We run a crop-spraying service from vans and repair our own machines. We need a battery-powered, multi-rotor spraying drone for fields too wet or steep for a tractor.

1. Carry 30 L of liquid and deliver at least 8 L/min at 3 bar through standard ISO 8169 flat fan tips, changed by hand. The tips must not drip after shut-off. Report the flow and an empty tank.
2. Fly on two of our packs: 14 cells, 51.8 V, 20 Ah, 174 x 110 mm, up to 190 mm high, 6.3 kg each, with keyed 8 mm contacts. Packs are changed at every landing, without tools.
3. Spray a full tank and return, 8 minutes in all, with a fifth of the charge left.
4. Land under control with a full tank after losing any one rotor.
5. Measure no more than 3.5 m across in flight, to suit our launch platforms.
6. Stand in a van bay 1.1 x 1.1 m and 1.8 m high. One person stows it without tools or loose parts, and it stays stowed on farm tracks.
7. Weigh no more than 35 kg without liquid and packs, for a two-person lift.
8. Take a level 5 g landing with a full tank and stay straight.
9. Work in dust, spray and up to 40 °C. Leaking liquid must not reach the electronics.
10. Hold height over the crop, detect obstacles ahead and show the pilot the view forward, also at dusk.
11. Let our workshop replace a blade, motor or arm without disturbing the other arms.
12. We need 150 a year. The maker is a small drone builder with a machine shop. It does not work carbon laminate, and it buys injection-mould tools only for pieces that repeat within each machine.

**Design reasoning**

**What it must lift**

Liquid weighs 30 kg and two packs 12.6 kg. I estimate 33.6 kg for the dry machine, 2.2 kg of it leads and hoses, and size the lift for 77 kg at take-off, which allows 34.4 kg dry. That is 755 N, or 94 N per rotor with eight rotors.

The other governing cases are a lost rotor, full thrust on one arm, and a 5 g landing: 755 x 5 / 4 = 944 N on each foot.

**How many rotors, and where the arms go**

| Choice | Against the brief | Result |
|---|---|---|
| Six rotors, same drive | One lost: balance leaves four carrying 189 N each, above the 155 N available | Rejected |
| Four arms with stacked pairs | Lower propellers work in the upper ones' wake and need more power; each battery socket has nothing to spare in hover | Rejected |
| Eight rotors in a ring | One lost: the busiest four give 134 N each | Chosen |
| Arms fold down | 945 mm from hinge to pod end, but the hinge is 631 mm above the floor | Rejected |
| Arms swing 90° sideways | Pod ends lie 978 mm from the centre | Too wide |
| Arms fold up | About 0.92 x 0.83 x 1.58 m | Chosen |

With one rotor out, its neighbours and the pair at 90° give 134 N each, the opposite rotor 111 N and the last two 55 N each. Lift, tilt and yaw then all balance.

Propellers are 762 mm across on a 2,300 mm circle. Neighbouring motors are 880 mm apart, leaving 118 mm between tips, and the whole machine spans 3.06 m.

**Torque and charge**

| Per rotor | Needed | Available |
|---|---|---|
| Loaded hover | 3.3 N·m at 3,600 rpm | 4.3 N·m rated |
| One rotor lost | 3.3 x 134 / 94 = 4.7 N·m | 5.5 N·m peak |
| Thrust | 94 N | 155 N on full packs, about 139 N half-spent |

The stators are 24 mm long. At 18 mm the motor is rated for 3.2 N·m, less than loaded hover needs; rated torque grows with the length, to 3.2 x 24 / 18 = 4.3 N·m. Wound for the same 100 rpm/V, the longer motor loses less speed under load, so its controller holds it to 4,600 rpm and full thrust stays at 155 N.

Direct drive needs no gearbox. Two 6901 bearings carry the shaft; its head passes lift into the lower one, while a wave spring loads the upper one.

Eight motors in hover draw about 217 A, pumps and electronics 3 A more. Eight minutes at that current takes 29 Ah of the 40 Ah carried. Each battery socket sees 220 / 2 = 110 A, its full rating.

**The fold joint**

Full thrust acts 900 mm from the fold pin: 155 x 0.9 = 140 N·m, in the direction that folds the arm. One lock is therefore not enough. A sprung latch, 37 mm below the pin, takes 140 / 0.037 = 3.8 kN; its tooth pulls in line with its own pivot, so thrust cannot open it. A captive thumb nut then clamps the latch and draws a 30° slope tight, removing play. The same latch catches the folded arm in both directions.

The 6 mm pin is in double shear: 3,800 / (2 x 28.3) = 67 MPa. Hub plates 59 mm apart between their mid-planes take the arm's moment as a 2.4 kN pair through the root block.

The 40 x 36 mm carbon tube sees 155 x 831 / 2,160 = 60 MPa where it leaves the socket. Rivets stand at its sides, where vertical bending is nil.

**Feet for a 5 g landing**

The foot is 186 mm outside the clamp's middle. In a 22 x 3 mm tube this gives 944 x 186 / 753 = 233 MPa, against 276 MPa yield. A 2 mm wall would reach 305 MPa and bend. Two skids meet at the middle over solid joiners, each of which sees 175 N·m and 462 MPa; 6061-T6 would yield, so they are 7075-T6, at about 503 MPa. The clamps stand under four root blocks, so the landing load enters the hub there.

**Keeping liquid out of the electronics**

The tank hangs under the hub. Liquid goes through a strainer and flow meter to two 5 L/min pumps, then to two manifolds below the hub. Six unbroken hoses rise into the root blocks and run out through the tubes. Each block's back wall separates any hose from the hub's electronics; only leads pass it, in a seal. Farther out, leads and hoses share six tubes, and through one open hole a leak there would reach the speed controller. The leads therefore enter each pod through a second seal, in an 18 mm hole, which closes round each of them.

Six lances carry twelve tips: 12 x 0.8 = 9.6 L/min at 3 bar. A 0.5 bar valve on each lance shuts off the feed, but the twin head below it holds about 5 mL that can still drip; if it does, each tip needs its own valve. The two rear arms have no lance.

In each tube the leads, and the hose where there is one, lie in three and a half loose turns, which supply the slack for folding. Either of two converters keeps the flight controller alive.

**Packs and sensors**

Packs stand in trays left and right of the hub, leaving the 250 mm hatch clear. Each bay is 176 x 112 mm, 1 mm larger than the pack on every side, with a strap over the top. Obstacle and terrain radars sit at the tank's nose; a camera between two lamps looks forward.

**Pieces and processes**

| Pieces | Material | Process and what it asks |
|---|---|---|
| Hub plates, tray floors, pump plate | 6061-T6 | Flat cutting; close holes drilled |
| Walls, lid, deck, tray frames | Phenolic laminate | Routing; inside corners suit the cutter |
| Root blocks | 6061-T6 | Sawn from an extruded section, then milled |
| Sockets, latches | 7075-T6 | Milling; rounded pockets |
| Pods, propeller hubs | 6061-T6 | Milling |
| Motor bases, bell caps | 6061-T6 | Turning; the cap's fan is milled |
| Fold pins, motor shafts | Stainless 420 | Turned, hardened, ground |
| Blades, pod covers, lance stems | PA6-GF30 | Injection moulding: 900 to 1,200 of each a year; draft and even walls |
| Tank | HDPE | Rotational moulding round closed inserts |
| Tank caps | PP | Turning; one of each per machine does not justify a tool |
| Skids | 6061-T6 | Bent soft, then aged |
| Radar bracket, camera bezel | PA12 | Powder printing |

Stators, magnet rings, controllers, pumps, valves, tips, tubes and radars are bought.

**Assembly and repair**

1. Build the fold joints on the bench and fix them to the lower plate with posts, tray floors and manifolds.
2. Fit the boards, skids and equipped tank, then the walls and upper plate.
3. Build each arm with its motor, clamp it in its socket and rivet it from outside.
4. Plug in the leads, close the lid, test for leaks and rotation, and fit the propellers last.

To replace an arm, unplug it under the lid, free its hose, slacken one screw and drill out two rivets. To replace a motor, take off the pod's cover and speed controller, part the phase leads and undo four screws. Blades are changed in pairs matched within 0.2 g.

**Check against the brief**

| Need | Verdict |
|---|---|
| 1. Liquid and spray | 30 L by volume estimate and 9.6 L/min by tip rating; ISO 8169 tips in winged caps, changed by hand; flow meter and level switch fitted; flow and dripping to be tested |
| 2. Packs | Met for size: 176 x 112 mm bay, strap reaches 210 mm high; whether a pack can give 110 A must be asked of the buyer |
| 3. Eight minutes | Just over a quarter of the charge left; to be tested |
| 4. Lost rotor | Not shown: 134 N needed, 139 N available half-spent, 4% for steering; that margin and the time motors stand 4.7 N·m, above their rating, to be worked out, then tested |
| 5. Span | Met: 3.06 m of 3.5 m |
| 6. Stowing | Met for size (bay 1.1 x 1.1 x 1.8 m), tools and loose parts; one-person handling and track driving to be tested |
| 7. Dry mass | Open: 33.6 kg estimated against 35 kg, with 34.4 kg allowed in the lift sums; to be weighed, and lightened if above that |
| 8. Landing | Skid and joiner below yield if the feet share evenly; load share to be worked out, drop to be tested |
| 9. Environment | The electronics in hub and pods are walled off from the hoses, and leads that share a tube with a hose leave it through seals; four open 6 mm drains in the hub's floor, above pressure hoses, need splash guards, and its three 15 mm cable grommets, wider than their leads, need filling; sealing and 40 °C to be tested |
| 10. Sensing | Radars, camera and lamps fitted; to be tested |
| 11. Repair | Met; an arm needs new rivets |
| 12. Volume and maker | Met for processes: no laminate work in carbon, and injection tools only for repeated pieces; shop time for 1,200 of each arm piece a year to be worked out |
| Cost | Not costed |

The weakest point is motor heat: loaded hover uses 3.3 / 4.3 = 77% of rated torque until the tank empties. If that rating is for 25 °C and windings at 120 °C, a day at 40 °C leaves the square root of 80 / 95, or 92% of it. That is 3.9 N·m, 18% above hover, for wind and climbing. Overheated motors could drop the machine, so this must be tested with a full tank. Mass comes next: the lift sums leave 34.4 - 33.6 = 0.8 kg. At 77 kg each battery socket carries its full rating, and packs that share the load unevenly would take one above it, so sockets with a higher rating are needed, and their heat must be tested too. The pumps have only 0.4 L/min above the tips' demand, so larger tips would lose pressure. Their maker's curve must also show 9.6 L/min at 3 bar plus valve and hose losses. The joiner has 9% left to yield at 5 g, and less if the four feet don't share the load evenly: above 1.03 kN a foot, front or rear, tube and joiner must grow.

design.py (build123d, millimetres) builds the pieces and their assembly, and ends with product, the parts list, where each made piece names the folder of its shop programs. Its other words: bodies: what moves as one, the first standing still; joins: how the copies of a body hold; joints: a tree, each at 0 in the pose drawn; stops: copies that meet at the end of a range; springs: their two ends; cables: drawn only; order: each copy with the way it comes from, and how far; show: about six seconds of the product at work; carries: the load of its use; yearly: how many are made in a year; spec: the ratings, loads, sizes and flows of such a product; drives: what moves each axis; tools: tool points with their payload; balances: it walks, flies, swims or balances. Part 1 of 3:

FILE: design.py
"""Eight-rotor crop sprayer with a 30 L tank. The nose points to -y; the arms fold up like an umbrella."""
import functools
import math

from build123d import *


CUT = Mode.SUBTRACT
PITCH = {2.5: 0.45, 3: 0.5, 4: 0.7, 5: 0.8, 6: 1, 8: 1.25, 10: 1.5}
CLEAR = {3: 3.4, 4: 4.5, 5: 5.5, 6: 6.6}
LEAD = 0.4  # lead-in of bores, seats and spigots
EDGE_BREAK = 0.3  # cut edges of the hub plates, on both faces


def polar(r, angle):
    return r * math.cos(math.radians(angle)), r * math.sin(math.radians(angle))


def ring(r, count, first=0):
    return [polar(r, first + 360 * k / count) for k in range(count)]


def turned(points, angle):
    c, s = polar(1, angle)
    return [(x * c - y * s, x * s + y * c) for x, y in points]


def corners(x, y):
    return [(x, y), (-x, y), (-x, -y), (x, -y)]


# ---- Layout. Heights on hub, arm and motor count from the arm axis.
ARM_Z = 610
MOTOR_R = 1150
ARM_ANGLES = [22.5 + 45 * k for k in range(8)]
PROP_ANGLES = [101, -20, 21, 68, 107, -32, 27, 65]
SPIN = [-1, 1] * 4  # 1 turns anticlockwise, seen from above
ARMS = range(8)
LANCED = [0, 3, 4, 5, 6, 7]  # the two rear arms carry no lance
LANCE_TURNS = [-40, 40, 0, 35, -35, 0]  # each drip valve and Y head, as set on its inlet
NOTCHED = [1, 2, 5, 6]  # front and rear root blocks lie open in the upper plate

# ---- Hub
PLATE_T, HUB_HALF = 3, 28
HUB_TOP = HUB_HALF + PLATE_T
PLATE_FLAT, PLATE_CORNER, SNUG_HOLE = 240, 241, 4.2
WALL_OUT, WALL_T, WALL_HALF = 235, 2, 66
WALL_TAB, WALL_TAB_AT, WALL_SLOT = 16, 35, (20.8, 2.4)
HATCH_D = 250
POSTS = ring(136, 12, 15)
POST_D, POST_NECK = 9, 6.8
LID_D, LID_T, GASKET_FREE, GASKET_FITTED = 290, 2, 5, 3.5
LID_RISE, RIM_BORE, POST_HOLE = PLATE_T + GASKET_FITTED, HATCH_D + 2, 7
HANGERS, HANGER_D, HANGER_FOOT, HANGER_WASHER = corners(82, 68), 20, 38, (18, 6.4, 1.6)
STACK = ring(56, 4, 45)
MANIFOLDS, MANIFOLD_SCREWS = [(134, 152), (-134, 152)], [(-17, 13), (17, 13)]  # they hang under the hub
MANIFOLD_HOLES = [(x + u, y + v) for x, y in MANIFOLDS for u, v in MANIFOLD_SCREWS]
HOSE_R, DRAINS, DRAIN_D = 180, ring(150, 4), 6  # a hose rises into its root block, which drains by the same hole
LOOM_HOLES, LOOM_D = [(140, -140), (14, 170), (-14, 170)], 18  # radar lead and pump looms leave the hub

# ---- Fold joint. x counts from the stop face, along the arm.
JOINT_R = 257
BLOCK_L, BLOCK_HALF, BLOCK_WALL, CHEEK_L, CHEEK_IN = 92, 28, 4, 18, 18
BLOCK_RIB, BLOCK_BACK = (-60, -56), 5
LOBES, LOBE_D = [(x, y) for x in (-40, -82) for y in (-32, 32)], 9
BLOCK_WINDOW, BLOCK_PASSAGE = (-12, -3, 12), (17, 20)
SEAL_D, SEAL_Z, LEAD_WAYS, HOSE_Z = 25, 7, [(-5, 4.5, 6), (5, 4.5, 6), (0, 10.5, 3)], -2.5  # ways of an arm's leads: y, z, diameter
HINGE, FOLD = (-7, 21), 90
PIN_D, PIN_RELIEF, PIN_THREAD, PIN_HEAD = 6, 1.2, 8, (8, 3.5)
KNUCKLE_HALF, LUG_R, TAIL_T = 16.9, 6.5, 6
BUSH_D, BUSH_L = 8, 7
LATCH_PIVOT, LATCH_R, LATCH_OPEN, DOWEL_L = (-48, -16), 6, 7, 55
DOWEL_HOLE, LATCH_BORE = PIN_D - 0.02, PIN_D + 0.05
LATCH_HALF, LATCH_HUB_HALF, HEEL_HALF, NOSE_R = CHEEK_IN - 0.5, BLOCK_HALF - BLOCK_WALL - 0.5, 9, 7
LATCH_TOP, LATCH_LOW, NOSE_FROM, NOSE_END, HEEL_GAP = -19.3, -24, -2, 6, 0.15
HORN_IN, HORN_TOP, HORN_LOW, HORN_END = 11, -29, -32, 20
TOOTH_BACK, TOOTH_FRONT, TOOTH_TOP, WEDGE_Z, WEDGE = -10, -4, -14.5, -17, 30
CLAW_LOW, CLAW_PLAY, PARK_PLAY, TONGUE_TOP, TONGUE_END, TAIL_LOW = -18.5, 0.2, 0.6, -7, -19, 10.5
NOTCH_Z, RAMP, NOSE_SLOT = TOOTH_TOP + 0.5, 6.5, 2 * NOSE_R + 3
SPUR_LOW, TAIL_END = -16.5, HINGE[0] + CLAW_LOW - HINGE[1]
SPRING_X, SPRING_D, SPRING_WIRE, SPRING_FITTED, SPRING_FREE, SPRING_SEAT = -35, 8, 1, 15, 20.5, (8.5, 1)
SPRING_LOW = -HUB_HALF - SPRING_SEAT[1]
LOCK_X, LOCK_M, LOCK_L, LOCK_TURNS, LOCK_CORD = 2.5, 6, 30, 8, 3  # O-ring 6 x 3
THUMB_D, THUMB_TOP, THUMB_THREAD, THUMB_BORE = 20, -30, 5, 11
LOCK_LOW = LATCH_LOW - THUMB_THREAD - LOCK_TURNS * PITCH[LOCK_M] - LOCK_CORD
FLANGE_T, FLANGE_LOW = 6, -HUB_HALF
SLEEVE_D, LIP_D, SLEEVE_END, SOCKET_FLOOR = 48, 51, 62, 12
SOCKET_PASSAGE = (14, TONGUE_TOP, 14)
RIVET_D, RIVET_HOLE, SOCKET_RIVET, POD_RIVET = 4, 4.1, 28, -68
EAR_L, EAR_HALF, EAR_LOW, EAR_SCREW, SLIT, SLIT_L = 10, 8, -31, (57, -26), 1.2, 30
SLIT_SAW, SLIT_CENTRE = 63, (44, -46)  # the slit runs out along the saw
TUBE_D, TUBE_WALL, TUBE_SEAT = 40, 2, 40.1
HOSE_EXIT_R, HOSE_EXIT_D = 985, 14

# ---- Motor pod. x counts from the motor axis, outward.
POD_D, POD_TOP, POD_LOW, POD_WALL, DECK_T = 90, 7, -17, 3, 4
NECK_HALF, COLLAR_BACK, COLLAR_END, COLLAR_FLOOR = 23, -54, -104, -58
COLLAR_D, BAND_D, BAND_L = 44, 46, 22
LUG_OUT, LUG_HALF = 30.5, 6
COLLAR_SCREWS = [(x, y) for x in (-98, -88) for y in (-26.5, 26.5)]
POD_WAY_D, POD_WAY_Z, PHASE_HOLE, PHASE_D = 18, -5, (32, 0), 11
POD_LEADS = [(-4, -7, 6), (4, -7, 6), (0, -1.8, 3)]  # ways of the leads into the pod: y, z, diameter
COVER_SCREWS, COVER_LOW, COVER_WALL, COVER_FLOOR = ring(37, 4, 45), -23, 2, 2.8
ESC_LEDGE, ESC_TOP, ESC_SCREWS = 28, 0, [(0, -33), (0, 33)]
BEACON_X, BEACON_WAY = -49.6, (9, 4, 3)  # the groove for its lead: off centre, wide, deep
TUBE_FROM = JOINT_R + SOCKET_FLOOR
TUBE_L = MOTOR_R + COLLAR_FLOOR - TUBE_FROM

# ---- Motor: outrunner with an 83 x 24 stator, 36 slots and 42 magnets
BASE_SCREWS, BASE_D, BASE_TOP, PILOT_D, PILOT_LOW = ring(21, 4, 45), 52, 13, 30, 4
STATOR_D, STATOR_BORE, STATOR_LOW, STATOR_H, SLOTS, POLES, AIR_GAP = 83, 32, 16, 24, 36, 42, 0.4
BEARING = (12, 24, 6)  # 6901
POST_TOP, PRELOAD_H = 41, 0.8
BOND = 0.04  # play of the seats that are bonded with retaining compound
BEARING_Z = (PILOT_LOW, POST_TOP - BEARING[2])
SPACER_L = BEARING_Z[1] - BEARING_Z[0] - BEARING[2]
SHAFT_D, SHAFT_HEAD, SHAFT_TOP = BEARING[0] - 0.01, (15, 2), 46
YOKE_D, YOKE_BORE, YOKE_LOW, YOKE_TOP = 90, 87.4, 9, 44
BELL_D, BELL_RIM, BELL_TOP, BELL_FLAT, BELL_UNDER, BELL_PILOT = 91, 48, 51, 48, YOKE_TOP, (14, 2)
FAN_WAYS, FAN_W, FAN_FROM, FAN_TOP = 12, 10, 27, 46.5
HUB_SCREWS = corners(*polar(15.5, 57))

# ---- Propeller, 30 x 11 inch, folding
PIVOT_X, ROOT_R, ROOT_T, ROOT_BUSH = 37, 13.5, 9, 16
PROP_FLANGE, BEAM_HALF, BEAM_LOW, BEAM_TOP, STOP_X = (40, 3), 9, 55, 62, PIVOT_X - ROOT_R - 0.5
PIVOT_L, PIVOT_BOSS, CLAMP_T, WASHER_T, WAVE_H = 16, 12, 3, 0.5, 0.7  # ISO 7379 shoulder screw 6 x 16
BLADE_Z = BEAM_TOP + WASHER_T + ROOT_T / 2
CLAMP_LOW = BLADE_Z + ROOT_T / 2 + WAVE_H
PIVOTS, PIVOT_SEAT = [(-PIVOT_X, 0), (PIVOT_X, 0)], CLAMP_LOW + CLAMP_T - PIVOT_L  # the shoulder is let into the hub
PROP_POCKET, CLAMP_SLOT, CLAMP_EYE = (9, 20.5, 5.5), (16, 17, 7), 8
BLADE_SWING = 95
# from the pivot; leading and trailing edge, across and high; thickness; 1 for an aerofoil, 0 for the flat root
BLADE = [(2, 13.15, -13.15, 0, 0, 8.6, 0), (8, 13.15, -13.15, 0, 0, 8.6, 0), (14, 13.15, -13.15, 0, 0, 8.6, 0), (24, 13.2, -14, 0.3, -0.8, 8.1, 0.2),
         (38, 14, -20, 1.5, -4.5, 6.7, 0.65), (58, 17, -33, 3, -12, 4.8, 1),
         (90, 20, -43, 4, -17, 4.5, 1), (130, 20, -42, 4, -14, 4.3, 1), (190, 17, -33, 4, -7, 3.8, 1), (255, 14, -23, 4, -2, 3, 1),
         (305, 11, -16, 4, 0.5, 2.4, 1), (328, 8.5, -12.5, 4, 1.4, 2, 1), (339, 5.5, -9.5, 3.8, 2, 1.7, 1), (344, 1, -5, 3.3, 2.6, 1.4, 1)]
TRAILING_LAND = 0.9
RIB_SLOTS, RIB_SLOT, RIB_SKIN = [(2.7, 9, 54), (8.2, 5, 46)], 1.1, 3.6  # under the neck, to each side: off centre, from, to

# ---- Spray lance
STEM_FLANGE, STEM_D, STEM_LOW, STEM_SCREWS = (38, 3), 20, -75, [(0, -14), (0, 14)]
INLET_Z, INLET_ANGLE, INLET_LOW, VALVE_Z, VALVE_LOW = -95, 30, -106, -121, -152
COUPLER = (29, 63)
NUT_D, NUT_TOP, NUT_LOW, WING_SPAN, NUT_THREAD = 24, -140, -158, 37, 16
FORK_Z, FORK_ANGLE, BRANCH_D, BRANCH_L, BRANCH_BORE = -172, 45, 14, 38, 8
SEAL_T, TIP_FLANGE, TIP_D, TIP_FLATS, BRANCH_THREAD = 1.5, (15, 2.2), 12, 10, 18  # flat fan tip to ISO 8169 and its washer
CAP_D, CAP_FROM, CAP_WINGS, CAP_END = 22.5, 27, 32, 2.5
CAP_FLOOR, CAP_CORE, CAP_THREAD = BRANCH_L + SEAL_T + TIP_FLANGE[1], BRANCH_THREAD - 1.5, BRANCH_L + 1

# ---- Landing gear; heights from the floor
SKID_D, SKID_WALL, SKID_BEND = 22, 3, 45
BAR_Y, BAR_Z, SHOULDER_X, TRACK_HALF, LEG_Y, KNEE_Z = 200, 560, 150, 283, 288, 332
RUNNER_Z, RUNNER_RISE, SKID_GAP = 62, 35, 0.2
JOINER_L, JOINER_SCREW = 110, 36
CLAMP_X, CLAMP_W, CLAMP_HALF, CLAMP_SCREW, CLAMP_R, PINCH_Z = 97, 8, 21, 13, 16, -16
CLAMP_TOP = ARM_Z - HUB_TOP - BAR_Z
CLAMP_HOLES = [(x, y + s) for x, y in corners(CLAMP_X, BAR_Y) for s in (-CLAMP_SCREW, CLAMP_SCREW)]

# ---- Tank. Rows: height; distance of side, front, rear, front and rear diagonal face
TANK = [(202, 80, 74, 80, 92, 94, 20), (238, 128, 122, 140, 142, 148, 70), (286, 162, 160, 196, 178, 192, 70), (352, 186, 186, 252, 202, 230, 6), (360, 221, 219, 287, 236, 265, 8),
        (380, 219, 217, 285, 234, 263, 14), (487, 178, 190, 188, 205, 208, 16), (555, 138, 140, 104, 160, 146, 14)]
TANK_WALL, TANK_CORNER = 5, 30
RIM_Z, TANK_TOP = TANK[-3][0], TANK[-1][0]
SHELF_Z, SHELF_Y, SHELF_LEAN, SHELF_R = 466, -126, 8, 10
GROOVE_Z, GROOVE_Y, GROOVE_HALF, GROOVE_R = 424, -125, 15, 6
OUTLET_D, OUTLET_Z, OUTLET_BORE = 100, 174, 76
FILLER_D, FILLER_Z, FILLER_BORE = 76, 455, 54  # it leans out from the sloping rear, clear of hub and pumps
OUTLET_L, FILLER_L, NECK_RELIEF, NECK_PILOT = TANK[0][0] - OUTLET_Z, 80, 4.5, 6  # the threaded necks are spin-welded on
NECK_PITCH, NECK_THREAD, GASKET_T, VENT_D = 3, 11, 2, 6
OUTLET_GASKET, FILLER_GASKET = (OUTLET_D - 4, OUTLET_BORE), (FILLER_D - 4, FILLER_BORE + 6)
OUTLET_CAP_D, OUTLET_FLOOR, FILLER_CAP_D, FILLER_FLOOR, CAP_SKIRT, GASKET_GAP = 116, 8, 88, 4, 16, 1.7
ELBOW_Z, ELBOW_THREAD, LEVEL_Y, STRAINER_D = 149, 16, 29, 36
FLUTE_D, FLUTE_DEEP = 20, 3.5
FLUTES = ring((OUTLET_CAP_D + FLUTE_D) / 2 - FLUTE_DEEP, 12, 25)
INSERT_D, INSERT_L, HANGER_L, INSERT_END, INSERT_NECK = 9, 11, 17, 3, (0.8, 5)  # closed, rounded ends; the neck as a share of the body, and its length
PUMP_X, PUMP_Z, PUMP_PLATE = 90, 318, (250, 84, 5)
PUMP_FEET, PLATE_SCREWS, METER_SCREWS = corners(18, 33), corners(28, 24), [(0, -34), (0, 34)]
RADAR_Y, RADAR_Z, RADAR_MOUNT_Z, RADAR_MOUNT_X = -228, 357, 318, 26
RADAR_SCREW_X, TERRAIN_SCREW_X, TERRAIN_Y, TERRAIN_TOP = 21, 30, -214, 343

# ---- Battery trays, mast, camera, aerials
TRAY_IN, TRAY_OUT, TRAY_HALF, TRAY_RAIL, BAY_FROM = 166, 436, 66, 10, 250
FLOOR_T, TRAY_DRAIN, FLOOR_BEVEL = 4, (110, 18), (30, 20)
TRAY_POSTS, TRAY_POST_D, TRAY_POST_TAP = [(x, y) for x in (378, 431) for y in (-61, 61)], 7, 9
PLUG_X, PLUG_SCREW, PLUG_POLE, PLUG_WINDOW, FRAME_SLOT = 214, 21, 7, (16, 30), (185, 26, 12)
STRAP_X, STRAP_W, STRAP_T, STRAP_LOW = 346, 50, 1.5, -122
STRAP_Y, BUCKLE_Z, BUCKLE_T, BUCKLE_EYE = TRAY_HALF + STRAP_T + 0.8, 22, 2.5, 8
MAST_Y, MAST_D, FOOT_H, MAST_SEAT, MAST_TOP, MAST_LEAD = -200, 5, 20, 9, 164, (-18, -200)
MAST_LEAD_D, TIE_Z = 3.5, 108
BEZEL, BEZEL_Z, MASK, LAMP_X, LAMP_D, LENS_D, LENS_RING = (101, 43, 12), -3, (86, 23, 2), 33, 16, 14, 17.5
BEZEL_SCREWS = corners(18, 15)
AERIAL_S, AERIAL_OUT, AERIAL_TOP, SMA_D = 24, 37, 85, 6.5

# ---- Electronics stack in the hub
BOARD_T, POWER_FLAT, POWER_EAR, DECK_SIDE = 2, 66, (110, 42), 104
STANDOFFS, DAMPER_HALF, PAD_T, PAD_R = (5, 23, 12), (30, 48), 3, 4
POWER_Z = -HUB_HALF + STANDOFFS[0]
SERVICE_Z = POWER_Z + BOARD_T + STANDOFFS[1]
SERVICE_T = 1.6
DECK_Z = SERVICE_Z + SERVICE_T + STANDOFFS[2]
SOCKET_R, SOCKET_POLES, SOCKET_PIN, TERMINAL_PIN = 52, 10.9, 3.8, 1.6  # XT90, M8 board terminal
TERMINAL_X, TERMINAL_Y, TERMINAL_H, LUG_Z = 96, 16, 20, 15  # on the board's ears, where a key reaches them through the hatch
TERMINALS = [(TERMINAL_X, TERMINAL_Y), (TERMINAL_X, -TERMINAL_Y)]  # plus and minus, as seen from either tray
BATTERY_PADS, EAR_MOUNTS = TERMINALS + turned(TERMINALS, 180), [(TERMINAL_X, 0), (-TERMINAL_X, 0)]
TERMINAL_SIDE, TERMINAL_PINS = 16, [((i - 2.5) * 2.54, (j - 2.5) * 2.54) for i in range(6) for j in range(6)]
HEADER_PITCH, HEADER_PIN, HEADER_PEG, HEADER_INSET, PLUG_END = 3, 1.02, (3, 4.32), 8.5, 16.6  # Molex Micro-Fit 3.0, side entry
POWER_EDGE, SERVICE_EDGE = POWER_FLAT - HEADER_INSET, DECK_SIDE / 2 - HEADER_INSET
# Poles in a row, rows, x and y. Each job has a shape of its own, so that no plug fits another's header.
PUMP_HEADERS, FEED_OUT = [(2, 1, x, POWER_EDGE) for x in (6, -6)], (2, 2, 0, -POWER_EDGE)
FEED_IN, CONTROL_HEADER, LAMP_HEADER, RADAR_HEADER = (2, 2, 0, -SERVICE_EDGE), (3, 2, -20, SERVICE_EDGE), (3, 1, -22, -SERVICE_EDGE), (4, 1, 22, -SERVICE_EDGE)

BLOCK_HOLES = [p for a in ARM_ANGLES for p in turned([(JOINT_R + x, y) for x, y in LOBES], a)]
SPRING_SEATS = [polar(JOINT_R + SPRING_X, a) for a in ARM_ANGLES]
TRAY_HOLES = [(x, y) for x, y in BLOCK_HOLES if x > TRAY_IN and abs(y) < TRAY_HALF]


# ---- Sketch and feature helpers
def level(z):
    return Plane.XY.offset(z)


def side(y):
    """Sketch in x and z; it extrudes towards -y."""
    return Plane.XZ.offset(-y)


def across(x):
    """Sketch in y and z; it extrudes towards +x."""
    return Plane.YZ.offset(x)


def outline(plane, points, r=0):
    with BuildSketch(plane) as s:
        Polygon(*points, align=None)
        if r:
            fillet(s.vertices(), r)
    return s.sketch


def rect(plane, x0, x1, y0, y1, r=0):
    return outline(plane, [(x0, y0), (x1, y0), (x1, y1), (x0, y1)], r)


def circles(plane, d, points=((0, 0),)):
    with BuildSketch(plane) as s:
        with Locations(*points):
            Circle(d / 2)
    return s.sketch


def slots(plane, length, width, points=((0, 0),), angle=0):
    with BuildSketch(plane) as s:
        with Locations(*points):
            SlotOverall(length, width, rotation=angle)
    return s.sketch


def hexagon(plane, flats):
    with BuildSketch(plane) as s:
        RegularPolygon(flats / 2, 6, major_radius=False)
    return s.sketch


def half_section(points):
    """(diameter, z) pairs, to be revolved about z."""
    return outline(Plane.XZ, [(d / 2, z) for d, z in points])


def sleeve(d, bore, low, high):
    return half_section([(bore, low), (d, low), (d, high), (bore, high)])


def drill(plane, d, points, depth):
    """Holes that go in against the plane's normal."""
    extrude(circles(plane, d, points), -depth, mode=CUT)


def tap(plane, m, points, depth):
    """Blind threads, with the tap drill's run-on below them."""
    drill(plane, m, points, depth)
    drill(plane, m - PITCH[m], points, depth + 2 * PITCH[m])


def lead_in(plane, d, point=(0, 0)):
    """Chamfers the mouth of a bore that goes in against the plane's normal."""
    add(Solid.make_cone(d / 2 + LEAD, d / 2, LEAD, Plane(plane.from_local_coords(point), z_dir=-plane.z_dir)), mode=CUT)


def under(z):
    """Faces down; its sketch y runs against the piece's."""
    return Plane((0, 0, z), x_dir=(1, 0, 0), z_dir=(0, 0, -1))


# ---- Hub. The shop has no carbon laminate: the two plates, which carry arms and tank, are dark anodised aluminium, and walls, lid and tray frames phenolic laminate
def hub_plate():
    with BuildSketch() as s:
        RegularPolygon(PLATE_FLAT, 8, major_radius=False, rotation=22.5)
        RegularPolygon(PLATE_CORNER, 8, major_radius=False, mode=Mode.INTERSECT)
        with PolarLocations(WALL_OUT - WALL_T / 2, 8):
            with Locations((0, -WALL_TAB_AT), (0, WALL_TAB_AT)):
                SlotOverall(*WALL_SLOT, rotation=90, mode=CUT)
        with Locations(*BLOCK_HOLES):
            Circle(SNUG_HOLE / 2, mode=CUT)
    return s.sketch


def make_lower_plate():
    top = level(PLATE_T)
    with BuildPart() as p:
        extrude(hub_plate(), PLATE_T)
        drill(top, CLEAR[4], POSTS + CLAMP_HOLES + MANIFOLD_HOLES, PLATE_T)
        drill(top, SNUG_HOLE, STACK + EAR_MOUNTS, PLATE_T)
        drill(top, CLEAR[6], HANGERS, PLATE_T)
        drill(top, LOOM_D, LOOM_HOLES, PLATE_T)
        drill(top, HOSE_EXIT_D, [polar(HOSE_R, a) for a in ARM_ANGLES], PLATE_T)
        drill(top, DRAIN_D, DRAINS, PLATE_T)
        drill(top, SPRING_SEAT[0], SPRING_SEATS, SPRING_SEAT[1])
    return p.part


def make_upper_plate():
    top = level(PLATE_T)
    with BuildPart() as p:
        extrude(hub_plate(), PLATE_T)
        drill(top, HATCH_D, [(0, 0)], PLATE_T)
        for k in NOTCHED:
            extrude(rect(Plane.XY.rotated((0, 0, ARM_ANGLES[k])), JOINT_R - BLOCK_L + 2, JOINT_R, 2.5 - BLOCK_HALF, BLOCK_HALF - 2.5, 3), PLATE_T, mode=CUT)
        for x in (-PLUG_X, PLUG_X):
            extrude(plug_window(x), PLATE_T, mode=CUT)
        drill(top, POST_HOLE, POSTS + [MAST_LEAD], PLATE_T)
        drill(top, CLEAR[4], [(0, MAST_Y)], PLATE_T)
        drill(top, CLEAR[3], corners(PLUG_X, PLUG_SCREW), PLATE_T)
    return p.part


def plug_window(x):
    w, h = PLUG_WINDOW
    return rect(Plane.XY, x - w / 2, x + w / 2, -h / 2, h / 2, 3)


def wall_blank():
    """A wall with two tabs on each long edge, which stand in the plates' slots."""
    with BuildSketch() as s:
        Rectangle(2 * WALL_HALF, 2 * HUB_HALF - 0.2)
        with Locations((-WALL_TAB_AT, 0), (WALL_TAB_AT, 0)):
            Rectangle(WALL_TAB, 2 * HUB_TOP - 0.6)
        fillet([v for v in s.vertices() if abs(v.X) < WALL_HALF - 1 and abs(v.Y) < HUB_HALF], 1.1)
    return s.sketch


def make_side_wall():
    with BuildPart() as p:
        extrude(wall_blank(), WALL_T)
    return p.part


def make_camera_wall():
    with BuildPart() as p:
        extrude(wall_blank(), WALL_T)
        drill(level(WALL_T), 10, [(x, BEZEL_Z) for x in (-LAMP_X, LAMP_X)], WALL_T)
        extrude(rect(Plane.XY, -11, 11, BEZEL_Z - 11, BEZEL_Z + 11, 2), WALL_T, mode=CUT)
        drill(level(WALL_T), CLEAR[3], [(x, y + BEZEL_Z) for x, y in BEZEL_SCREWS], WALL_T)
    return p.part


def make_aerial_wall():
    with BuildPart() as p:
        extrude(wall_blank(), WALL_T)
        drill(level(WALL_T), SMA_D, [(-AERIAL_S, 0), (AERIAL_S, 0)], WALL_T)  # SMA bulkhead sockets
    return p.part


def make_hub_post():
    """Its shoulder carries the upper plate; its neck limits the squeeze of the lid's gasket."""
    high = HUB_TOP + LID_RISE
    with BuildPart() as p:
        revolve(half_section([(0, -HUB_HALF), (POST_D - 2 * LEAD, -HUB_HALF), (POST_D, LEAD - HUB_HALF), (POST_D, HUB_HALF), (POST_NECK, HUB_HALF),
                              (POST_NECK, high - LEAD), (POST_NECK - 2 * LEAD, high), (0, high)]), Axis.Z)
        tap(under(-HUB_HALF), 4, [(0, 0)], 9)
        tap(level(high), 3, [(0, 0)], 8)
    return p.part


def make_lid():
    """Keeps drip off the boards. No liquid passes through their bay; it breathes and drains through its floor, and the boards are varnished."""
    with BuildPart() as p:
        extrude(circles(Plane.XY, LID_D), LID_T)
        drill(level(LID_T), CLEAR[3], POSTS, LID_T)
    return p.part


def hatch_ring(thick):
    with BuildPart() as p:
        revolve(sleeve(LID_D, RIM_BORE, 0, thick), Axis.Z)
        drill(level(thick), POST_HOLE, POSTS, thick)
    return p.part


def make_hatch_rim():
    """Keeps spray that stands on the upper plate away from the gasket."""
    return hatch_ring(PLATE_T)


def make_lid_gasket():
    """Closed-cell foam, which the lid squeezes to GASKET_FITTED."""
    return hatch_ring(GASKET_FREE)


def make_deck():
    """Carries flight controller and receiver above the boards"""
    with BuildPart() as p:
        extrude(rect(Plane.XY, -DECK_SIDE / 2, DECK_SIDE / 2, -DECK_SIDE / 2, DECK_SIDE / 2, 10), LID_T)
        drill(level(LID_T), CLEAR[3], STACK, LID_T)
    return p.part


def make_damper_pad():
    with BuildPart() as p:
        extrude(outline(Plane.XY, corners(*DAMPER_HALF), PAD_R), PAD_T)
    return p.part


def header_holes(thick, headers):
    peg, ahead = HEADER_PEG
    for poles, rows, x, y in headers:
        out = math.copysign(1, y)
        drill(level(thick), HEADER_PIN, [(x + (n - (poles - 1) / 2) * HEADER_PITCH, y - out * row * HEADER_PITCH) for n in range(poles) for row in range(rows)], thick)
        drill(level(thick), peg, [(x + u, y + out * ahead) for u in ((-2.35, 2.35) if poles > 3 else (0,))], thick)


def power_outline():
    """An octagon with an ear towards each tray."""
    half, (end, wide) = POWER_FLAT * math.tan(math.pi / 8), POWER_EAR
    root = POWER_FLAT + half - wide
    right = [(half, -POWER_FLAT), (root, -wide), (end, -wide), (end, wide), (root, wide), (half, POWER_FLAT)]
    return right + turned(right, 180)


def make_power_board():
    with BuildPart() as p:
        extrude(outline(Plane.XY, power_outline()), BOARD_T)
        drill(level(BOARD_T), 3.2, STACK + EAR_MOUNTS, BOARD_T)
        drill(level(BOARD_T), SOCKET_PIN, [p for a in ARM_ANGLES for p in turned([(SOCKET_R, -SOCKET_POLES / 2), (SOCKET_R, SOCKET_POLES / 2)], a)], BOARD_T)
        drill(level(BOARD_T), TERMINAL_PIN, [(x + u, y + v) for x, y in BATTERY_PADS for u, v in TERMINAL_PINS], BOARD_T)
        header_holes(BOARD_T, [*PUMP_HEADERS, FEED_OUT])
    return p.part


def make_service_board():
    with BuildPart() as p:
        extrude(outline(Plane.XY, corners(DECK_SIDE / 2, DECK_SIDE / 2)), SERVICE_T)
        drill(level(SERVICE_T), 3.2, STACK, SERVICE_T)
        header_holes(SERVICE_T, [FEED_IN, CONTROL_HEADER, LAMP_HEADER, RADAR_HEADER])
    return p.part


# ---- Fold joint
def block_section():
    """The extruded section of the root block: two cheeks, a rib, a back and four screw lobes."""
    inner = BLOCK_HALF - BLOCK_WALL
    with BuildSketch() as s:
        add(rect(Plane.XY, -BLOCK_L, 0, -BLOCK_HALF, BLOCK_HALF))
        for x, y in LOBES:
            add(slots(Plane.XY, LOBE_D + 3, LOBE_D, [(x, y - math.copysign(1.5, y))], 90))
        add(rect(Plane.XY, BLOCK_BACK - BLOCK_L, BLOCK_RIB[0], -inner, inner, 3), mode=CUT)
        add(rect(Plane.XY, BLOCK_RIB[1], -CHEEK_L, -inner, inner, 3), mode=CUT)
        add(rect(Plane.XY, -CHEEK_L - 1, 1, -CHEEK_IN, CHEEK_IN), mode=CUT)
    return s.sketch


def make_root_block():
    """Its back is the wall between the wet side and the electronics: only the leads pass it, in a seal."""
    near = side(-BLOCK_HALF)
    with BuildPart() as p:
        extrude(block_section(), HUB_HALF, both=True)
        fillet(p.edges().filter_by(Axis.Y).group_by(Axis.Z)[-1].group_by(Axis.X)[-1], 0.5 - HINGE[0])
        x0, x1, half = BLOCK_WINDOW
        extrude(rect(side(0), x0, x1, -half, half, 3.5), BLOCK_HALF, both=True, mode=CUT)
        w, h = BLOCK_PASSAGE
        extrude(rect(across(BLOCK_RIB[0]), -w, w, -h, h, 7), BLOCK_RIB[1] - BLOCK_RIB[0], mode=CUT)
        drill(across(BLOCK_BACK - BLOCK_L), SEAL_D, [(0, SEAL_Z)], BLOCK_BACK)
        for d, eye in ((PIN_D, HINGE), (DOWEL_HOLE, LATCH_PIVOT)):
            drill(near, d, [eye], 2 * BLOCK_HALF)
        lead_in(near, PIN_D, HINGE)
        tap(level(HUB_HALF), 4, LOBES, 11)
        tap(under(-HUB_HALF), 4, LOBES, 11)
    return p.part


def wedge_x(z):
    """The slope on which the latch's tooth draws the tongue in."""
    return TOOTH_BACK - CLAW_PLAY + (z - WEDGE_Z) * math.tan(math.radians(WEDGE))


WEDGE_TOP = WEDGE_Z + CLAW_PLAY / math.tan(math.radians(WEDGE))


def latch_profile():
    (x, z), heel = LATCH_PIVOT, HEEL_GAP - BLOCK_PASSAGE[1]
    hollows = [(x - LATCH_R, heel), (-20, z - LATCH_R), (-13.5, LATCH_LOW), (-16.5, LATCH_TOP), (-24, z)]  # over the rib, a screw's head and the plate's edge; under tongue and tails
    rib, screw, edge, neck, back = hollows
    with BuildSketch(side(0)) as s:
        Polygon((BLOCK_RIB[0], heel), rib, (x - LATCH_R + 2, z - LATCH_R), screw, (-17, LATCH_LOW), edge,
                (TOOTH_FRONT, HORN_LOW), (HORN_END, HORN_LOW), (HORN_END, HORN_TOP), (NOSE_END, HORN_TOP), (NOSE_END, LATCH_TOP),
                (TOOTH_FRONT, LATCH_TOP), (TOOTH_FRONT, TOOTH_TOP), (TOOTH_BACK, TOOTH_TOP), (TOOTH_BACK, WEDGE_TOP), (wedge_x(LATCH_TOP), LATCH_TOP),
                neck, back, (SPRING_X + 2, z + LATCH_R), (x - 3, z + LATCH_R), (BLOCK_RIB[0], z + 1), align=None)
        fillet([v for v in s.vertices() if any(math.dist((v.X, v.Y), h) < 0.01 for h in hollows)], 5.5)
    return s.sketch


def make_latch():
    """Falls in by its spring behind the tongue in flight, and behind the tails when folded. The square top of its tooth pulls in line with the pivot, so that thrust
    can't open it; the slope below takes up the play. The thumb nut bears on its forked nose, a finger on either horn opens it, and its heel stops on the block's rib"""
    back, shoulder = LATCH_PIVOT[0] - LATCH_R, LATCH_PIVOT[0] + LATCH_R
    half = [(BLOCK_RIB[0], HEEL_HALF), (back, HEEL_HALF), (back, LATCH_HUB_HALF), (shoulder, LATCH_HUB_HALF), (shoulder + 12, LATCH_HALF),
            (0, LATCH_HALF), (12, LATCH_HUB_HALF), (HORN_END, LATCH_HUB_HALF)]
    with BuildPart() as p:
        with BuildSketch(level(HORN_LOW)) as plan:
            Polygon(*[(x, -y) for x, y in half], *half[::-1], align=None)
            fillet([v for v in plan.vertices() if abs(v.Y) <= HEEL_HALF and v.X >= back], 2)
            fillet([v for v in plan.vertices() if v.X >= 0], 5.5)
        extrude(amount=-HORN_LOW)
        extrude(latch_profile(), LATCH_HUB_HALF, both=True, mode=Mode.INTERSECT)
        for s in (-1, 1):
            extrude(rect(side(s * NOSE_R), NOSE_FROM, HORN_END, HORN_TOP, 0, 2.2), -s * LATCH_HALF, mode=CUT)
        extrude(rect(level(LATCH_LOW), back, HORN_END, -HORN_IN, HORN_IN), HORN_LOW - LATCH_LOW, mode=CUT)
        extrude(slots(level(LATCH_LOW), NOSE_END + CLEAR[LOCK_M], CLEAR[LOCK_M], [(LOCK_X + NOSE_END / 2, 0)]), LATCH_TOP - LATCH_LOW, mode=CUT)
        drill(side(-LATCH_HUB_HALF), LATCH_BORE, [LATCH_PIVOT], 2 * LATCH_HUB_HALF)
        lead_in(side(-LATCH_HUB_HALF), LATCH_BORE, LATCH_PIVOT)
        drill(under(SPRING_LOW), SPRING_SEAT[0], [(SPRING_X, 0)], SPRING_FITTED)
    return p.part


def make_latch_spring():
    """Presses with 20 N, which is 4 N at the latch's horns"""
    return make_ring(SPRING_D, SPRING_D - 2 * SPRING_WIRE, SPRING_FITTED)


def lugged(plane, d, lug, r):
    """A round band with a clamp lug (x0, x1, y0, y1) blended into it."""
    with BuildSketch(plane) as s:
        Circle(d / 2)
        add(rect(Plane.XY, *lug))
        fillet([v for v in s.vertices() if abs(math.hypot(v.X, v.Y) - d / 2) < 0.01 and lug[0] - 0.01 < v.X < lug[1] + 0.01 and lug[2] - 0.01 < v.Y < lug[3] + 0.01 and min(abs(v.X), abs(v.Y)) > 1], r)
    return s.sketch


def tongue():
    """Its ramp pushes the latch aside, and its claw stands behind the tooth."""
    claw, front = TOOTH_BACK - CLAW_PLAY, TOOTH_FRONT + PARK_PLAY
    return outline(side(0), [(0, TONGUE_TOP), (TONGUE_END, TONGUE_TOP), (TONGUE_END, CLAW_LOW + RAMP), (TONGUE_END + RAMP, CLAW_LOW), (wedge_x(CLAW_LOW), CLAW_LOW),
                             (claw, WEDGE_Z), (claw, NOTCH_Z), (front, NOTCH_Z), (front, CLAW_LOW), (0, CLAW_LOW)])


def tail(y):
    """Laid out as it stands in the folded arm. Its claw, before the tooth, keeps the arm from falling back; its spur, behind the tooth, takes a push past upright"""
    (x, z), claw, spur = HINGE, TOOTH_FRONT + PARK_PLAY, TOOTH_BACK - CLAW_PLAY
    nose = x + z - TAIL_LOW
    folded = [(x - LUG_R, HUB_HALF), (x - LUG_R, SPUR_LOW), (spur, SPUR_LOW), (spur, NOTCH_Z),
              (claw, NOTCH_Z), (claw, CLAW_LOW), (claw + 1, CLAW_LOW), (nose, CLAW_LOW + RAMP), (nose, HUB_HALF)]
    return outline(side(y), [(x + u, z + w) for u, w in turned([(u - x, w - z) for u, w in folded], -FOLD)])


def rivet_holes(x):
    """Through both sides, square to the motor's axis."""
    extrude(circles(side(0), RIVET_HOLE, [(x, 0)]), SLEEVE_D / 2, both=True, mode=CUT)


def make_arm_socket():
    """The flange lies on the root block, at both ends of the fold. The knuckle takes the fold pin; tongue and tails take the latch. Two rivets clock the tube."""
    with BuildPart() as p:
        extrude(rect(across(0), -BLOCK_HALF, BLOCK_HALF, FLANGE_LOW, HUB_HALF, 3), FLANGE_T)
        extrude(circles(across(FLANGE_T), SLEEVE_D), SLEEVE_END - FLANGE_T)
        extrude(lugged(across(SLEEVE_END - EAR_L), LIP_D, (-EAR_HALF, EAR_HALF, EAR_LOW, -10), 3.5), EAR_L)
        extrude(rect(side(0), HINGE[0] - LUG_R, 0, TAIL_LOW, HINGE[1] + LUG_R), KNUCKLE_HALF, both=True)
        extrude(tongue(), KNUCKLE_HALF, both=True)
        for y in (KNUCKLE_HALF - TAIL_T / 2, TAIL_T / 2 - KNUCKLE_HALF):
            extrude(tail(y), TAIL_T / 2, both=True)
        drill(side(-KNUCKLE_HALF), BUSH_D, [HINGE], 2 * KNUCKLE_HALF)
        extrude(slots(level(CLAW_LOW), 2 * NOSE_SLOT, NOSE_SLOT, [(LOCK_X - NOSE_SLOT / 2, 0)]), FLANGE_LOW - CLAW_LOW, mode=CUT)
        drill(under(CLAW_LOW), LOCK_M, [(LOCK_X, 0)], TONGUE_TOP - CLAW_LOW)
        drill(across(SLEEVE_END), TUBE_SEAT, [(0, 0)], SLEEVE_END - SOCKET_FLOOR)
        lead_in(across(SLEEVE_END), TUBE_SEAT)
        rivet_holes(SOCKET_RIVET)
        w, low, high = SOCKET_PASSAGE
        extrude(rect(across(SOCKET_FLOOR), -w, w, low, high, 9), TAIL_END - SOCKET_FLOOR, mode=CUT)
        extrude(slots(side(0), SLIT_SAW + SLIT_L, SLIT_SAW, [(SLIT_CENTRE[0] + SLIT_L / 2, SLIT_CENTRE[1])]), SLIT / 2, both=True, mode=CUT)
        drill(side(-EAR_HALF), 7.5, [EAR_SCREW], -SLEEVE_D / 2)
        drill(side(-EAR_HALF), CLEAR[4], [EAR_SCREW], EAR_HALF)
        drill(side(0), 4, [EAR_SCREW], 2 * EAR_HALF)
    return p.part


PIN_FIT, PIN_L, PIN_END = PIN_D - 0.04, 2 * BLOCK_HALF - PIN_RELIEF, -2 * BLOCK_HALF - PIN_THREAD
PIN_SHANK = [(PIN_FIT, 0), (PIN_FIT, LEAD - PIN_L), (5.2, -PIN_L), (3.8, -PIN_L), (3.8, -PIN_L - PIN_RELIEF), (5, -PIN_L - PIN_RELIEF), (5, PIN_END + 0.6), (3.8, PIN_END), (0, PIN_END)]


def make_fold_pin():
    """A ground shank through both cheeks, and an M5 end for a lock nut"""
    flats, high = PIN_HEAD
    with BuildPart() as p:
        revolve(half_section([(0, 0), *PIN_SHANK]), Axis.Z)
        extrude(hexagon(Plane.XY, flats), high)
    return p.part


def make_thumb_nut():
    """The second lock: it runs on the lock screw and clamps the latch shut. The ring drags in its bore all the way, and the screw's head keeps it from coming off"""
    floor = LATCH_LOW - THUMB_THREAD
    with BuildPart() as p:
        revolve(half_section([(LOCK_M, LATCH_LOW), (2 * (NOSE_R - LEAD), LATCH_LOW), (2 * NOSE_R, LATCH_LOW - LEAD), (2 * NOSE_R, THUMB_TOP), (THUMB_D, THUMB_TOP), (THUMB_D, LOCK_LOW + 0.5),
                              (THUMB_D - 1, LOCK_LOW), (THUMB_BORE + 2 * LEAD, LOCK_LOW), (THUMB_BORE, LOCK_LOW + LEAD), (THUMB_BORE, floor), (LOCK_M, floor)]), Axis.Z)
    return p.part


def make_arm_tube():
    """Woven carbon, as sold; its rivet holes and the hose's exit are drilled in one jig."""
    with BuildPart() as p:
        extrude(circles(across(0), TUBE_D), TUBE_L)
        drill(across(TUBE_L), TUBE_D - 2 * TUBE_WALL, [(0, 0)], TUBE_L)
        drill(under(-TUBE_D / 2), HOSE_EXIT_D, [(HOSE_EXIT_R - TUBE_FROM, 0)], TUBE_D / 4)
        rivet_holes(JOINT_R + SOCKET_RIVET - TUBE_FROM)
        rivet_holes(MOTOR_R + POD_RIVET - TUBE_FROM)
    return p.part


# ---- Motor pod and motor
def make_motor_pod():
    inside, deck = POD_D / 2 - POD_WALL, POD_TOP - DECK_T
    with BuildPart() as p:
        with BuildSketch(level(POD_LOW)) as plan:
            Circle(POD_D / 2)
            add(rect(Plane.XY, COLLAR_BACK, 0, -NECK_HALF, NECK_HALF))
            fillet([v for v in plan.vertices() if COLLAR_BACK + 1 < v.X < 0], 5.5)
        extrude(amount=POD_TOP - POD_LOW)
        extrude(circles(across(COLLAR_END), COLLAR_D), COLLAR_BACK - COLLAR_END)
        extrude(lugged(across(COLLAR_END), BAND_D, (-LUG_OUT, LUG_OUT, -LUG_HALF, LUG_HALF), 3.5), BAND_L)
        with BuildSketch(level(POD_LOW)) as bay:
            Circle(inside)
            add(circles(Plane.XY, 8, COVER_SCREWS), mode=CUT)
            offset(amount=-4.5)
            offset(amount=4.5)
        extrude(amount=ESC_TOP - POD_LOW, mode=CUT)
        with BuildSketch(level(ESC_TOP)):
            add(bay.sketch_local)
            Rectangle(POD_D, 2 * ESC_LEDGE, mode=Mode.INTERSECT)
            offset(amount=-4.4)
            offset(amount=4.4)
        extrude(amount=deck - ESC_TOP, mode=CUT)
        drill(across(COLLAR_FLOOR), TUBE_SEAT, [(0, 0)], COLLAR_FLOOR - COLLAR_END)
        lead_in(across(COLLAR_END).reverse(), TUBE_SEAT)
        rivet_holes(POD_RIVET)
        extrude(circles(across(COLLAR_FLOOR), POD_WAY_D, [(0, POD_WAY_Z)]), 20, mode=CUT)
        extrude(rect(Plane.XY, COLLAR_END, COLLAR_END + SLIT_L, -POD_D, POD_D), SLIT / 2, both=True, mode=CUT)
        drill(level(LUG_HALF), 6, COLLAR_SCREWS, -BAND_D / 2)
        drill(level(LUG_HALF), CLEAR[3], COLLAR_SCREWS, LUG_HALF)
        drill(Plane.XY, 3, COLLAR_SCREWS, 2 * LUG_HALF)
        drill(level(POD_TOP), PILOT_D, [(0, 0)], DECK_T)
        lead_in(level(POD_TOP), PILOT_D)
        drill(level(POD_TOP), CLEAR[4], BASE_SCREWS, DECK_T)
        drill(level(POD_TOP), PHASE_D, [PHASE_HOLE], DECK_T)
        drill(level(POD_TOP), 3, ESC_SCREWS, POD_TOP - ESC_TOP)
        tap(under(POD_LOW), 3, COVER_SCREWS, 8)
        y, wide, deep = BEACON_WAY
        extrude(slots(level(POD_LOW), 16 + wide, wide, [(BEACON_X + 8, y)]), deep, mode=CUT)
    return p.part


def make_pod_cover():
    """A moulded dish under the controller, with two bosses for the lance."""
    floor = COVER_LOW + COVER_FLOOR
    with BuildPart() as p:
        revolve(half_section([(0, COVER_LOW), (POD_D - 7, COVER_LOW), (POD_D - 0.2, POD_LOW - 2), (POD_D, POD_LOW), (POD_D - 4.4, POD_LOW), (POD_D - 7.6, floor), (0, floor)]), Axis.Z)
        extrude(circles(level(floor), 10.4, COVER_SCREWS), POD_LOW - floor, taper=2)
        extrude(circles(level(floor), 6.6, STEM_SCREWS), 6.2, taper=1)
        extrude(circles(level(COVER_LOW), 6.6, COVER_SCREWS), 4, taper=1, mode=CUT)
        drill(level(POD_LOW), CLEAR[3], COVER_SCREWS, COVER_WALL)
        drill(under(COVER_LOW), 2.3, STEM_SCREWS, 7.5)
    return p.part


BASE_OUTSIDE = [(PILOT_D - 0.04 - 2 * LEAD, PILOT_LOW), (PILOT_D - 0.04, PILOT_LOW + LEAD), (PILOT_D - 0.04, POD_TOP), (BASE_D, POD_TOP), (BASE_D, BASE_TOP), (36, BASE_TOP),
                (36, STATOR_LOW), (STATOR_BORE - BOND, STATOR_LOW), (STATOR_BORE - BOND, POST_TOP - 1), (STATOR_BORE - 0.6, POST_TOP)]
BASE_BORE = 21


def make_motor_base():
    """The lower 6901 is pressed in, M7, and takes the lift; the upper one floats, H6, on a wave spring. The stator is bonded on the post."""
    tight, free, low, high = BEARING[1] - 0.01, BEARING[1] + 0.01, BEARING_Z[0] + BEARING[2], BEARING_Z[1] - PRELOAD_H
    with BuildPart() as p:
        revolve(half_section(BASE_OUTSIDE + [(free + 2 * LEAD, POST_TOP), (free, POST_TOP - LEAD), (free, high), (BASE_BORE, high), (BASE_BORE, low),
                                             (tight, low), (tight, PILOT_LOW + LEAD), (tight + 2 * LEAD, PILOT_LOW)]), Axis.Z)
        drill(level(BASE_TOP), 4, BASE_SCREWS, BASE_TOP - POD_TOP)
    return p.part


def make_motor_shaft():
    """Its head takes the lift under the lower bearing. It carries no drive torque: that goes from the magnets through the bell to the propeller."""
    d, (head, thick) = SHAFT_D, SHAFT_HEAD
    with BuildPart() as p:
        revolve(half_section([(0, PILOT_LOW - thick), (head, PILOT_LOW - thick), (head, PILOT_LOW), (d, PILOT_LOW), (d, SHAFT_TOP - 0.8), (d - 0.8, SHAFT_TOP), (0, SHAFT_TOP)]), Axis.Z)
        tap(level(SHAFT_TOP), 5, [(0, 0)], 11)
    return p.part


def make_bearing_spacer():
    with BuildPart() as p:
        revolve(sleeve(15, 12.2, 0, SPACER_L), Axis.Z)
    return p.part


def make_rotor_yoke():
    with BuildPart() as p:
        revolve(half_section([(YOKE_BORE, YOKE_LOW), (YOKE_D, YOKE_LOW), (YOKE_D, YOKE_TOP), (YOKE_BORE + 0.6, YOKE_TOP), (YOKE_BORE, YOKE_TOP - 0.5)]), Axis.Z)
    return p.part


BELL_SPIGOT = [(YOKE_BORE - 0.6, STATOR_LOW + STATOR_H), (YOKE_BORE - BOND, STATOR_LOW + STATOR_H + 0.8), (YOKE_BORE - BOND, YOKE_TOP), (BELL_D, YOKE_TOP)]
BELL_CROWN = [(BELL_D, BELL_RIM - 0.6), (BELL_D - 1.2, BELL_RIM), (BELL_FLAT, BELL_TOP), (BELL_PILOT[0] - 0.04, BELL_TOP),
              (BELL_PILOT[0] - 0.04, BELL_TOP + BELL_PILOT[1] - LEAD), (BELL_PILOT[0] - 0.04 - 2 * LEAD, BELL_TOP + BELL_PILOT[1])]
BELL_RECESS, BELL_BOSS, BELL_BORE = 83.6, 15.6, SHAFT_TOP + 1


def make_bell_cap():
    """Bonded into the yoke; its boss clamps the bearings' inner rings, and its pilot centres the propeller.
    The ways in its underside are a fan: it draws air in under the yoke, through the stator and out at the rim."""
    with BuildPart() as p:
        revolve(half_section(BELL_SPIGOT + BELL_CROWN + [(CLEAR[5], BELL_CROWN[-1][1]), (CLEAR[5], BELL_BORE), (BEARING[0], BELL_BORE), (BEARING[0], POST_TOP + LEAD),
                             (BEARING[0] + 2 * LEAD, POST_TOP), (BELL_BOSS, POST_TOP), (BELL_BOSS, BELL_UNDER), (BELL_RECESS, BELL_UNDER), (BELL_RECESS, BELL_SPIGOT[0][1])]), Axis.Z)
        with BuildSketch(level(FAN_TOP)):
            with PolarLocations(BELL_D / 2, FAN_WAYS):
                SlotCenterToCenter(BELL_D - 2 * FAN_FROM, FAN_W)
        extrude(amount=STATOR_LOW - FAN_TOP, mode=CUT)
        drill(level(BELL_TOP), 3, HUB_SCREWS, BELL_TOP - BELL_UNDER)
    return p.part


# ---- Propeller
def prop_pockets(z):
    x0, x1, half = PROP_POCKET
    return [rect(level(z), *sorted((s * x0, s * x1)), -half, half, 3.5) for s in (-1, 1)]

def make_propeller_hub():
    """The pivots' shoulders stand in bored seats, so that their threads carry no side load. The ends of its middle block stop the folded blades."""
    d, thick = PROP_FLANGE
    with BuildPart() as p:
        extrude(slots(level(BELL_TOP + thick), 2 * (PIVOT_X + BEAM_HALF), 2 * BEAM_HALF), BEAM_TOP - BELL_TOP - thick)
        extrude(circles(level(BELL_TOP), d), thick)
        extrude(circles(level(BELL_TOP), PIVOT_BOSS, PIVOTS), thick)
        extrude(rect(level(BEAM_TOP), -STOP_X, STOP_X, -BEAM_HALF, BEAM_HALF), CLAMP_LOW - BEAM_TOP)
        for pocket in prop_pockets(CLAMP_LOW):
            extrude(pocket, BEAM_LOW + 2 - CLAMP_LOW, mode=CUT)
        drill(under(BELL_TOP), BELL_PILOT[0], [(0, 0)], 5.5)
        lead_in(under(BELL_TOP), BELL_PILOT[0])
        drill(level(BELL_TOP + thick), CLEAR[3], HUB_SCREWS, thick)
        drill(level(BEAM_TOP), PIN_D, PIVOTS, BEAM_TOP - PIVOT_SEAT)
        drill(level(BEAM_TOP), 5, PIVOTS, BEAM_TOP - BELL_TOP)
    return p.part


def make_blade_clamp():
    """Ties the tops of both pivots, whose pulls cancel in it."""
    x, length, width = CLAMP_SLOT
    with BuildPart() as p:
        extrude(slots(Plane.XY, 2 * (PIVOT_X + BEAM_HALF), 2 * BEAM_HALF), CLAMP_T)
        extrude(slots(Plane.XY, length, width, [(-x, 0), (x, 0)]), CLAMP_T, mode=CUT)
        drill(level(CLAMP_T), CLAMP_EYE, [(0, 0)], CLAMP_T)
        drill(level(CLAMP_T), PIN_D, PIVOTS, CLAMP_T)
    return p.part


def blade_camber(row, hand, along):
    """A point of the mean line, so far from the leading edge to the trailing one."""
    x, nose_y, tail_y, nose_z, tail_z, _, foil = row
    camber = foil * 0.12 * (nose_y - tail_y) * along * (1 - along)
    return Vector(x, hand * (nose_y + (tail_y - nose_y) * along), nose_z + (tail_z - nose_z) * along + camber)


def blade_section(row, hand):
    thick, foil = row[-2:]

    def point(along, way):
        flat = (1 - abs(2 * along - 1) ** 3) ** (1 / 3)
        wing = 2.6 * math.sqrt(along) * (1 - along)
        land = TRAILING_LAND / 2 * math.sqrt(along)
        half = land + (thick - TRAILING_LAND) / 2 * (foil * wing + (1 - foil) * flat)
        return blade_camber(row, hand, along) + Vector(0, 0, way * half)

    stations = [(1 - math.cos(math.pi * k / 9)) / 2 for k in range(10)]
    points = [point(s, 1) for s in stations[:0:-1]] + [point(s, -1) for s in stations]
    return Wire([Edge.make_spline(points, parameters=list(range(len(points)))), Edge.make_line(points[-1], points[0])])


@functools.cache
def blade_loft(hand):
    return Solid.make_loft([blade_section(row, hand) for row in BLADE])


def rib_slots(hand):
    """They part the neck into five ribs of its full depth, which run along the pull and mould without voids."""
    with BuildPart() as p:
        for y, start, end in RIB_SLOTS:
            extrude(slots(level(ROOT_T / 2), end - start, RIB_SLOT, [((start + end) / 2, s * y) for s in (-1, 1)]), -2 * ROOT_T, taper=-0.5)
        add(Pos(0, 0, -RIB_SKIN) * blade_loft(hand), mode=Mode.INTERSECT)
    return p.part


def blade(hand):
    """Thickest at the neck, which carries 2.3 kN at full speed. Its eye is moulded round a knurled bush."""
    with BuildPart() as p:
        extrude(circles(Plane.XY, 2 * ROOT_R), ROOT_T / 2, both=True, taper=1)
        add(blade_loft(hand))
        drill(level(ROOT_T / 2), ROOT_BUSH, [(0, 0)], ROOT_T)
        add(rib_slots(hand), mode=CUT)
    return p.part


def make_blade_bush():
    """Spreads the pivot's load over the nylon eye"""
    bore, half = PIN_D + 0.03, ROOT_T / 2
    with BuildPart() as p:
        revolve(half_section([(bore, -half), (ROOT_BUSH, -half), (ROOT_BUSH, half), (bore + 2 * LEAD, half), (bore, half - LEAD)]), Axis.Z)
    return p.part


def make_left_blade():
    """Turns anticlockwise."""
    return blade(1)


def make_right_blade():
    """Turns clockwise."""
    return blade(-1)


# ---- Spray lance
def make_lance_stem():
    (d, thick), end = STEM_FLANGE, STEM_D - 1.6
    with BuildPart() as p:
        revolve(half_section([(STEM_D - 4, COVER_LOW), (d, COVER_LOW), (d - 0.2, COVER_LOW - thick), (STEM_D, COVER_LOW - thick), (end, STEM_LOW),
                              (CLEAR[4], STEM_LOW), (CLEAR[4], STEM_LOW + 3), (end - 4, STEM_LOW + 3)]), Axis.Z)
        fillet([e for e in p.edges().filter_by(GeomType.CIRCLE) if e.radius == STEM_D / 2 or abs(e.radius - end / 2 + 2) < 0.01], 1)
        drill(level(COVER_LOW), CLEAR[3], STEM_SCREWS, thick)
    return p.part


def branch(way):
    """Its z runs down one branch of the Y head, from the fork."""
    down, out = polar(1, FORK_ANGLE)
    return Plane((0, 0, FORK_Z), x_dir=(1, 0, 0), z_dir=(0, way * out, -down))


# ---- Landing gear
def skid_corners():
    """Corners of the right skid's centre line, from the front joint to the rear one."""
    toe_z = SKID_D / 2 + SKID_BEND - SKID_BEND * math.tan(math.radians(45 + RUNNER_RISE / 2))
    arch_y = LEG_Y - (RUNNER_Z - toe_z) / math.tan(math.radians(RUNNER_RISE))
    half = [(SKID_GAP, BAR_Y, BAR_Z), (SHOULDER_X, BAR_Y, BAR_Z), (TRACK_HALF, LEG_Y, KNEE_Z), (TRACK_HALF, LEG_Y, toe_z), (TRACK_HALF, arch_y, RUNNER_Z)]
    return [(x, -y, z) for x, y, z in half] + half[::-1]


def make_skid():
    points = skid_corners()
    with BuildPart() as p:
        with BuildLine() as path:
            FilletPolyline(*points, radius=SKID_BEND)
        with BuildSketch(Plane(points[0], z_dir=(1, 0, 0))):
            Circle(SKID_D / 2)
            Circle(SKID_D / 2 - SKID_WALL, mode=CUT)
        sweep(path=path.line)
        extrude(circles(side(0), CLEAR[4], [(JOINER_SCREW, BAR_Z)]), BAR_Y, both=True, mode=CUT)  # in the inner walls, where bending leaves them unstressed
    return p.part


JOINER_D, JOINER_TAP = SKID_D - 2 * SKID_WALL - 0.3, 9


def make_skid_joiner():
    """Stands inside both skids and carries the bending across their joint"""
    half = JOINER_L / 2
    with BuildPart() as p:
        revolve(half_section([(0, -half), (JOINER_D - 2, -half), (JOINER_D, 1 - half), (JOINER_D, half - 1), (JOINER_D - 2, half), (0, half)]), Axis.Z)
        tap(across(JOINER_D / 2), 4, [(0, -JOINER_SCREW), (0, JOINER_SCREW)], JOINER_TAP)
    return p.part


def make_skid_clamp():
    """A slit eye; x and y lie across the tube, y up."""
    with BuildPart() as p:
        extrude(outline(Plane.XY, [(-CLAMP_HALF, CLAMP_TOP), (-CLAMP_HALF, 3), (-CLAMP_R, -6), (-8, -12), (-8, PINCH_Z - 5), (8, PINCH_Z - 5), (8, -12), (CLAMP_R, -6), (CLAMP_HALF, 3), (CLAMP_HALF, CLAMP_TOP)], 2.5), CLAMP_W / 2, both=True)
        drill(level(CLAMP_W / 2), SKID_D + 0.05, [(0, 0)], CLAMP_W)
        lead_in(level(CLAMP_W / 2), SKID_D + 0.05)
        extrude(rect(Plane.XY, -1.1, 1.1, PINCH_Z - 6, 0), CLAMP_W, both=True, mode=CUT)
        drill(across(8), CLEAR[4], [(PINCH_Z, 0)], 8)
        drill(across(0), 4, [(PINCH_Z, 0)], 8)
        tap(side(CLAMP_TOP).reverse(), 4, [(-CLAMP_SCREW, 0), (CLAMP_SCREW, 0)], 9)
    return p.part


# ---- Tank
def tank_rows(wall):
    """The rows of the surface that lies so far inside the skin."""
    rows = []
    for k, row in enumerate(TANK):
        def normals(j):
            below = Vector(row[0] - TANK[k - 1][0], TANK[k - 1][j] - row[j]).normalized() if k else Vector(0, -1)
            above = Vector(TANK[k + 1][0] - row[0], row[j] - TANK[k + 1][j]).normalized() if k + 1 < len(TANK) else Vector(0, 1)
            return below, above

        faces = [normals(j) for j in range(1, 6)]
        rise = -wall * sum((a + b).Y / (1 + a.dot(b)) for a, b in faces) / len(faces)
        widths = [w - sum(n.X * (wall + n.Y * rise) for n in pair) / sum(n.X ** 2 for n in pair) for w, pair in zip(row[1:6], faces)]
        hollow = faces[0][1].Y < faces[0][0].Y
        rows.append((row[0] + rise, *widths, row[6] + (wall if hollow else -wall)))
    return rows


def tank_plan(z, half, front, rear, front_diagonal, rear_diagonal, r):
    a, b = front_diagonal * math.sqrt(2), rear_diagonal * math.sqrt(2)
    right = [(a - front, -front), (half, half - a), (half, b - half), (b - rear, rear)]
    return outline(level(z), right + [(-x, y) for x, y in right[::-1]], r)


def rim(part, z):
    return [e for e in part.edges() if all(abs((e @ t).Z - z) < 0.01 for t in (0, 0.5, 1))]
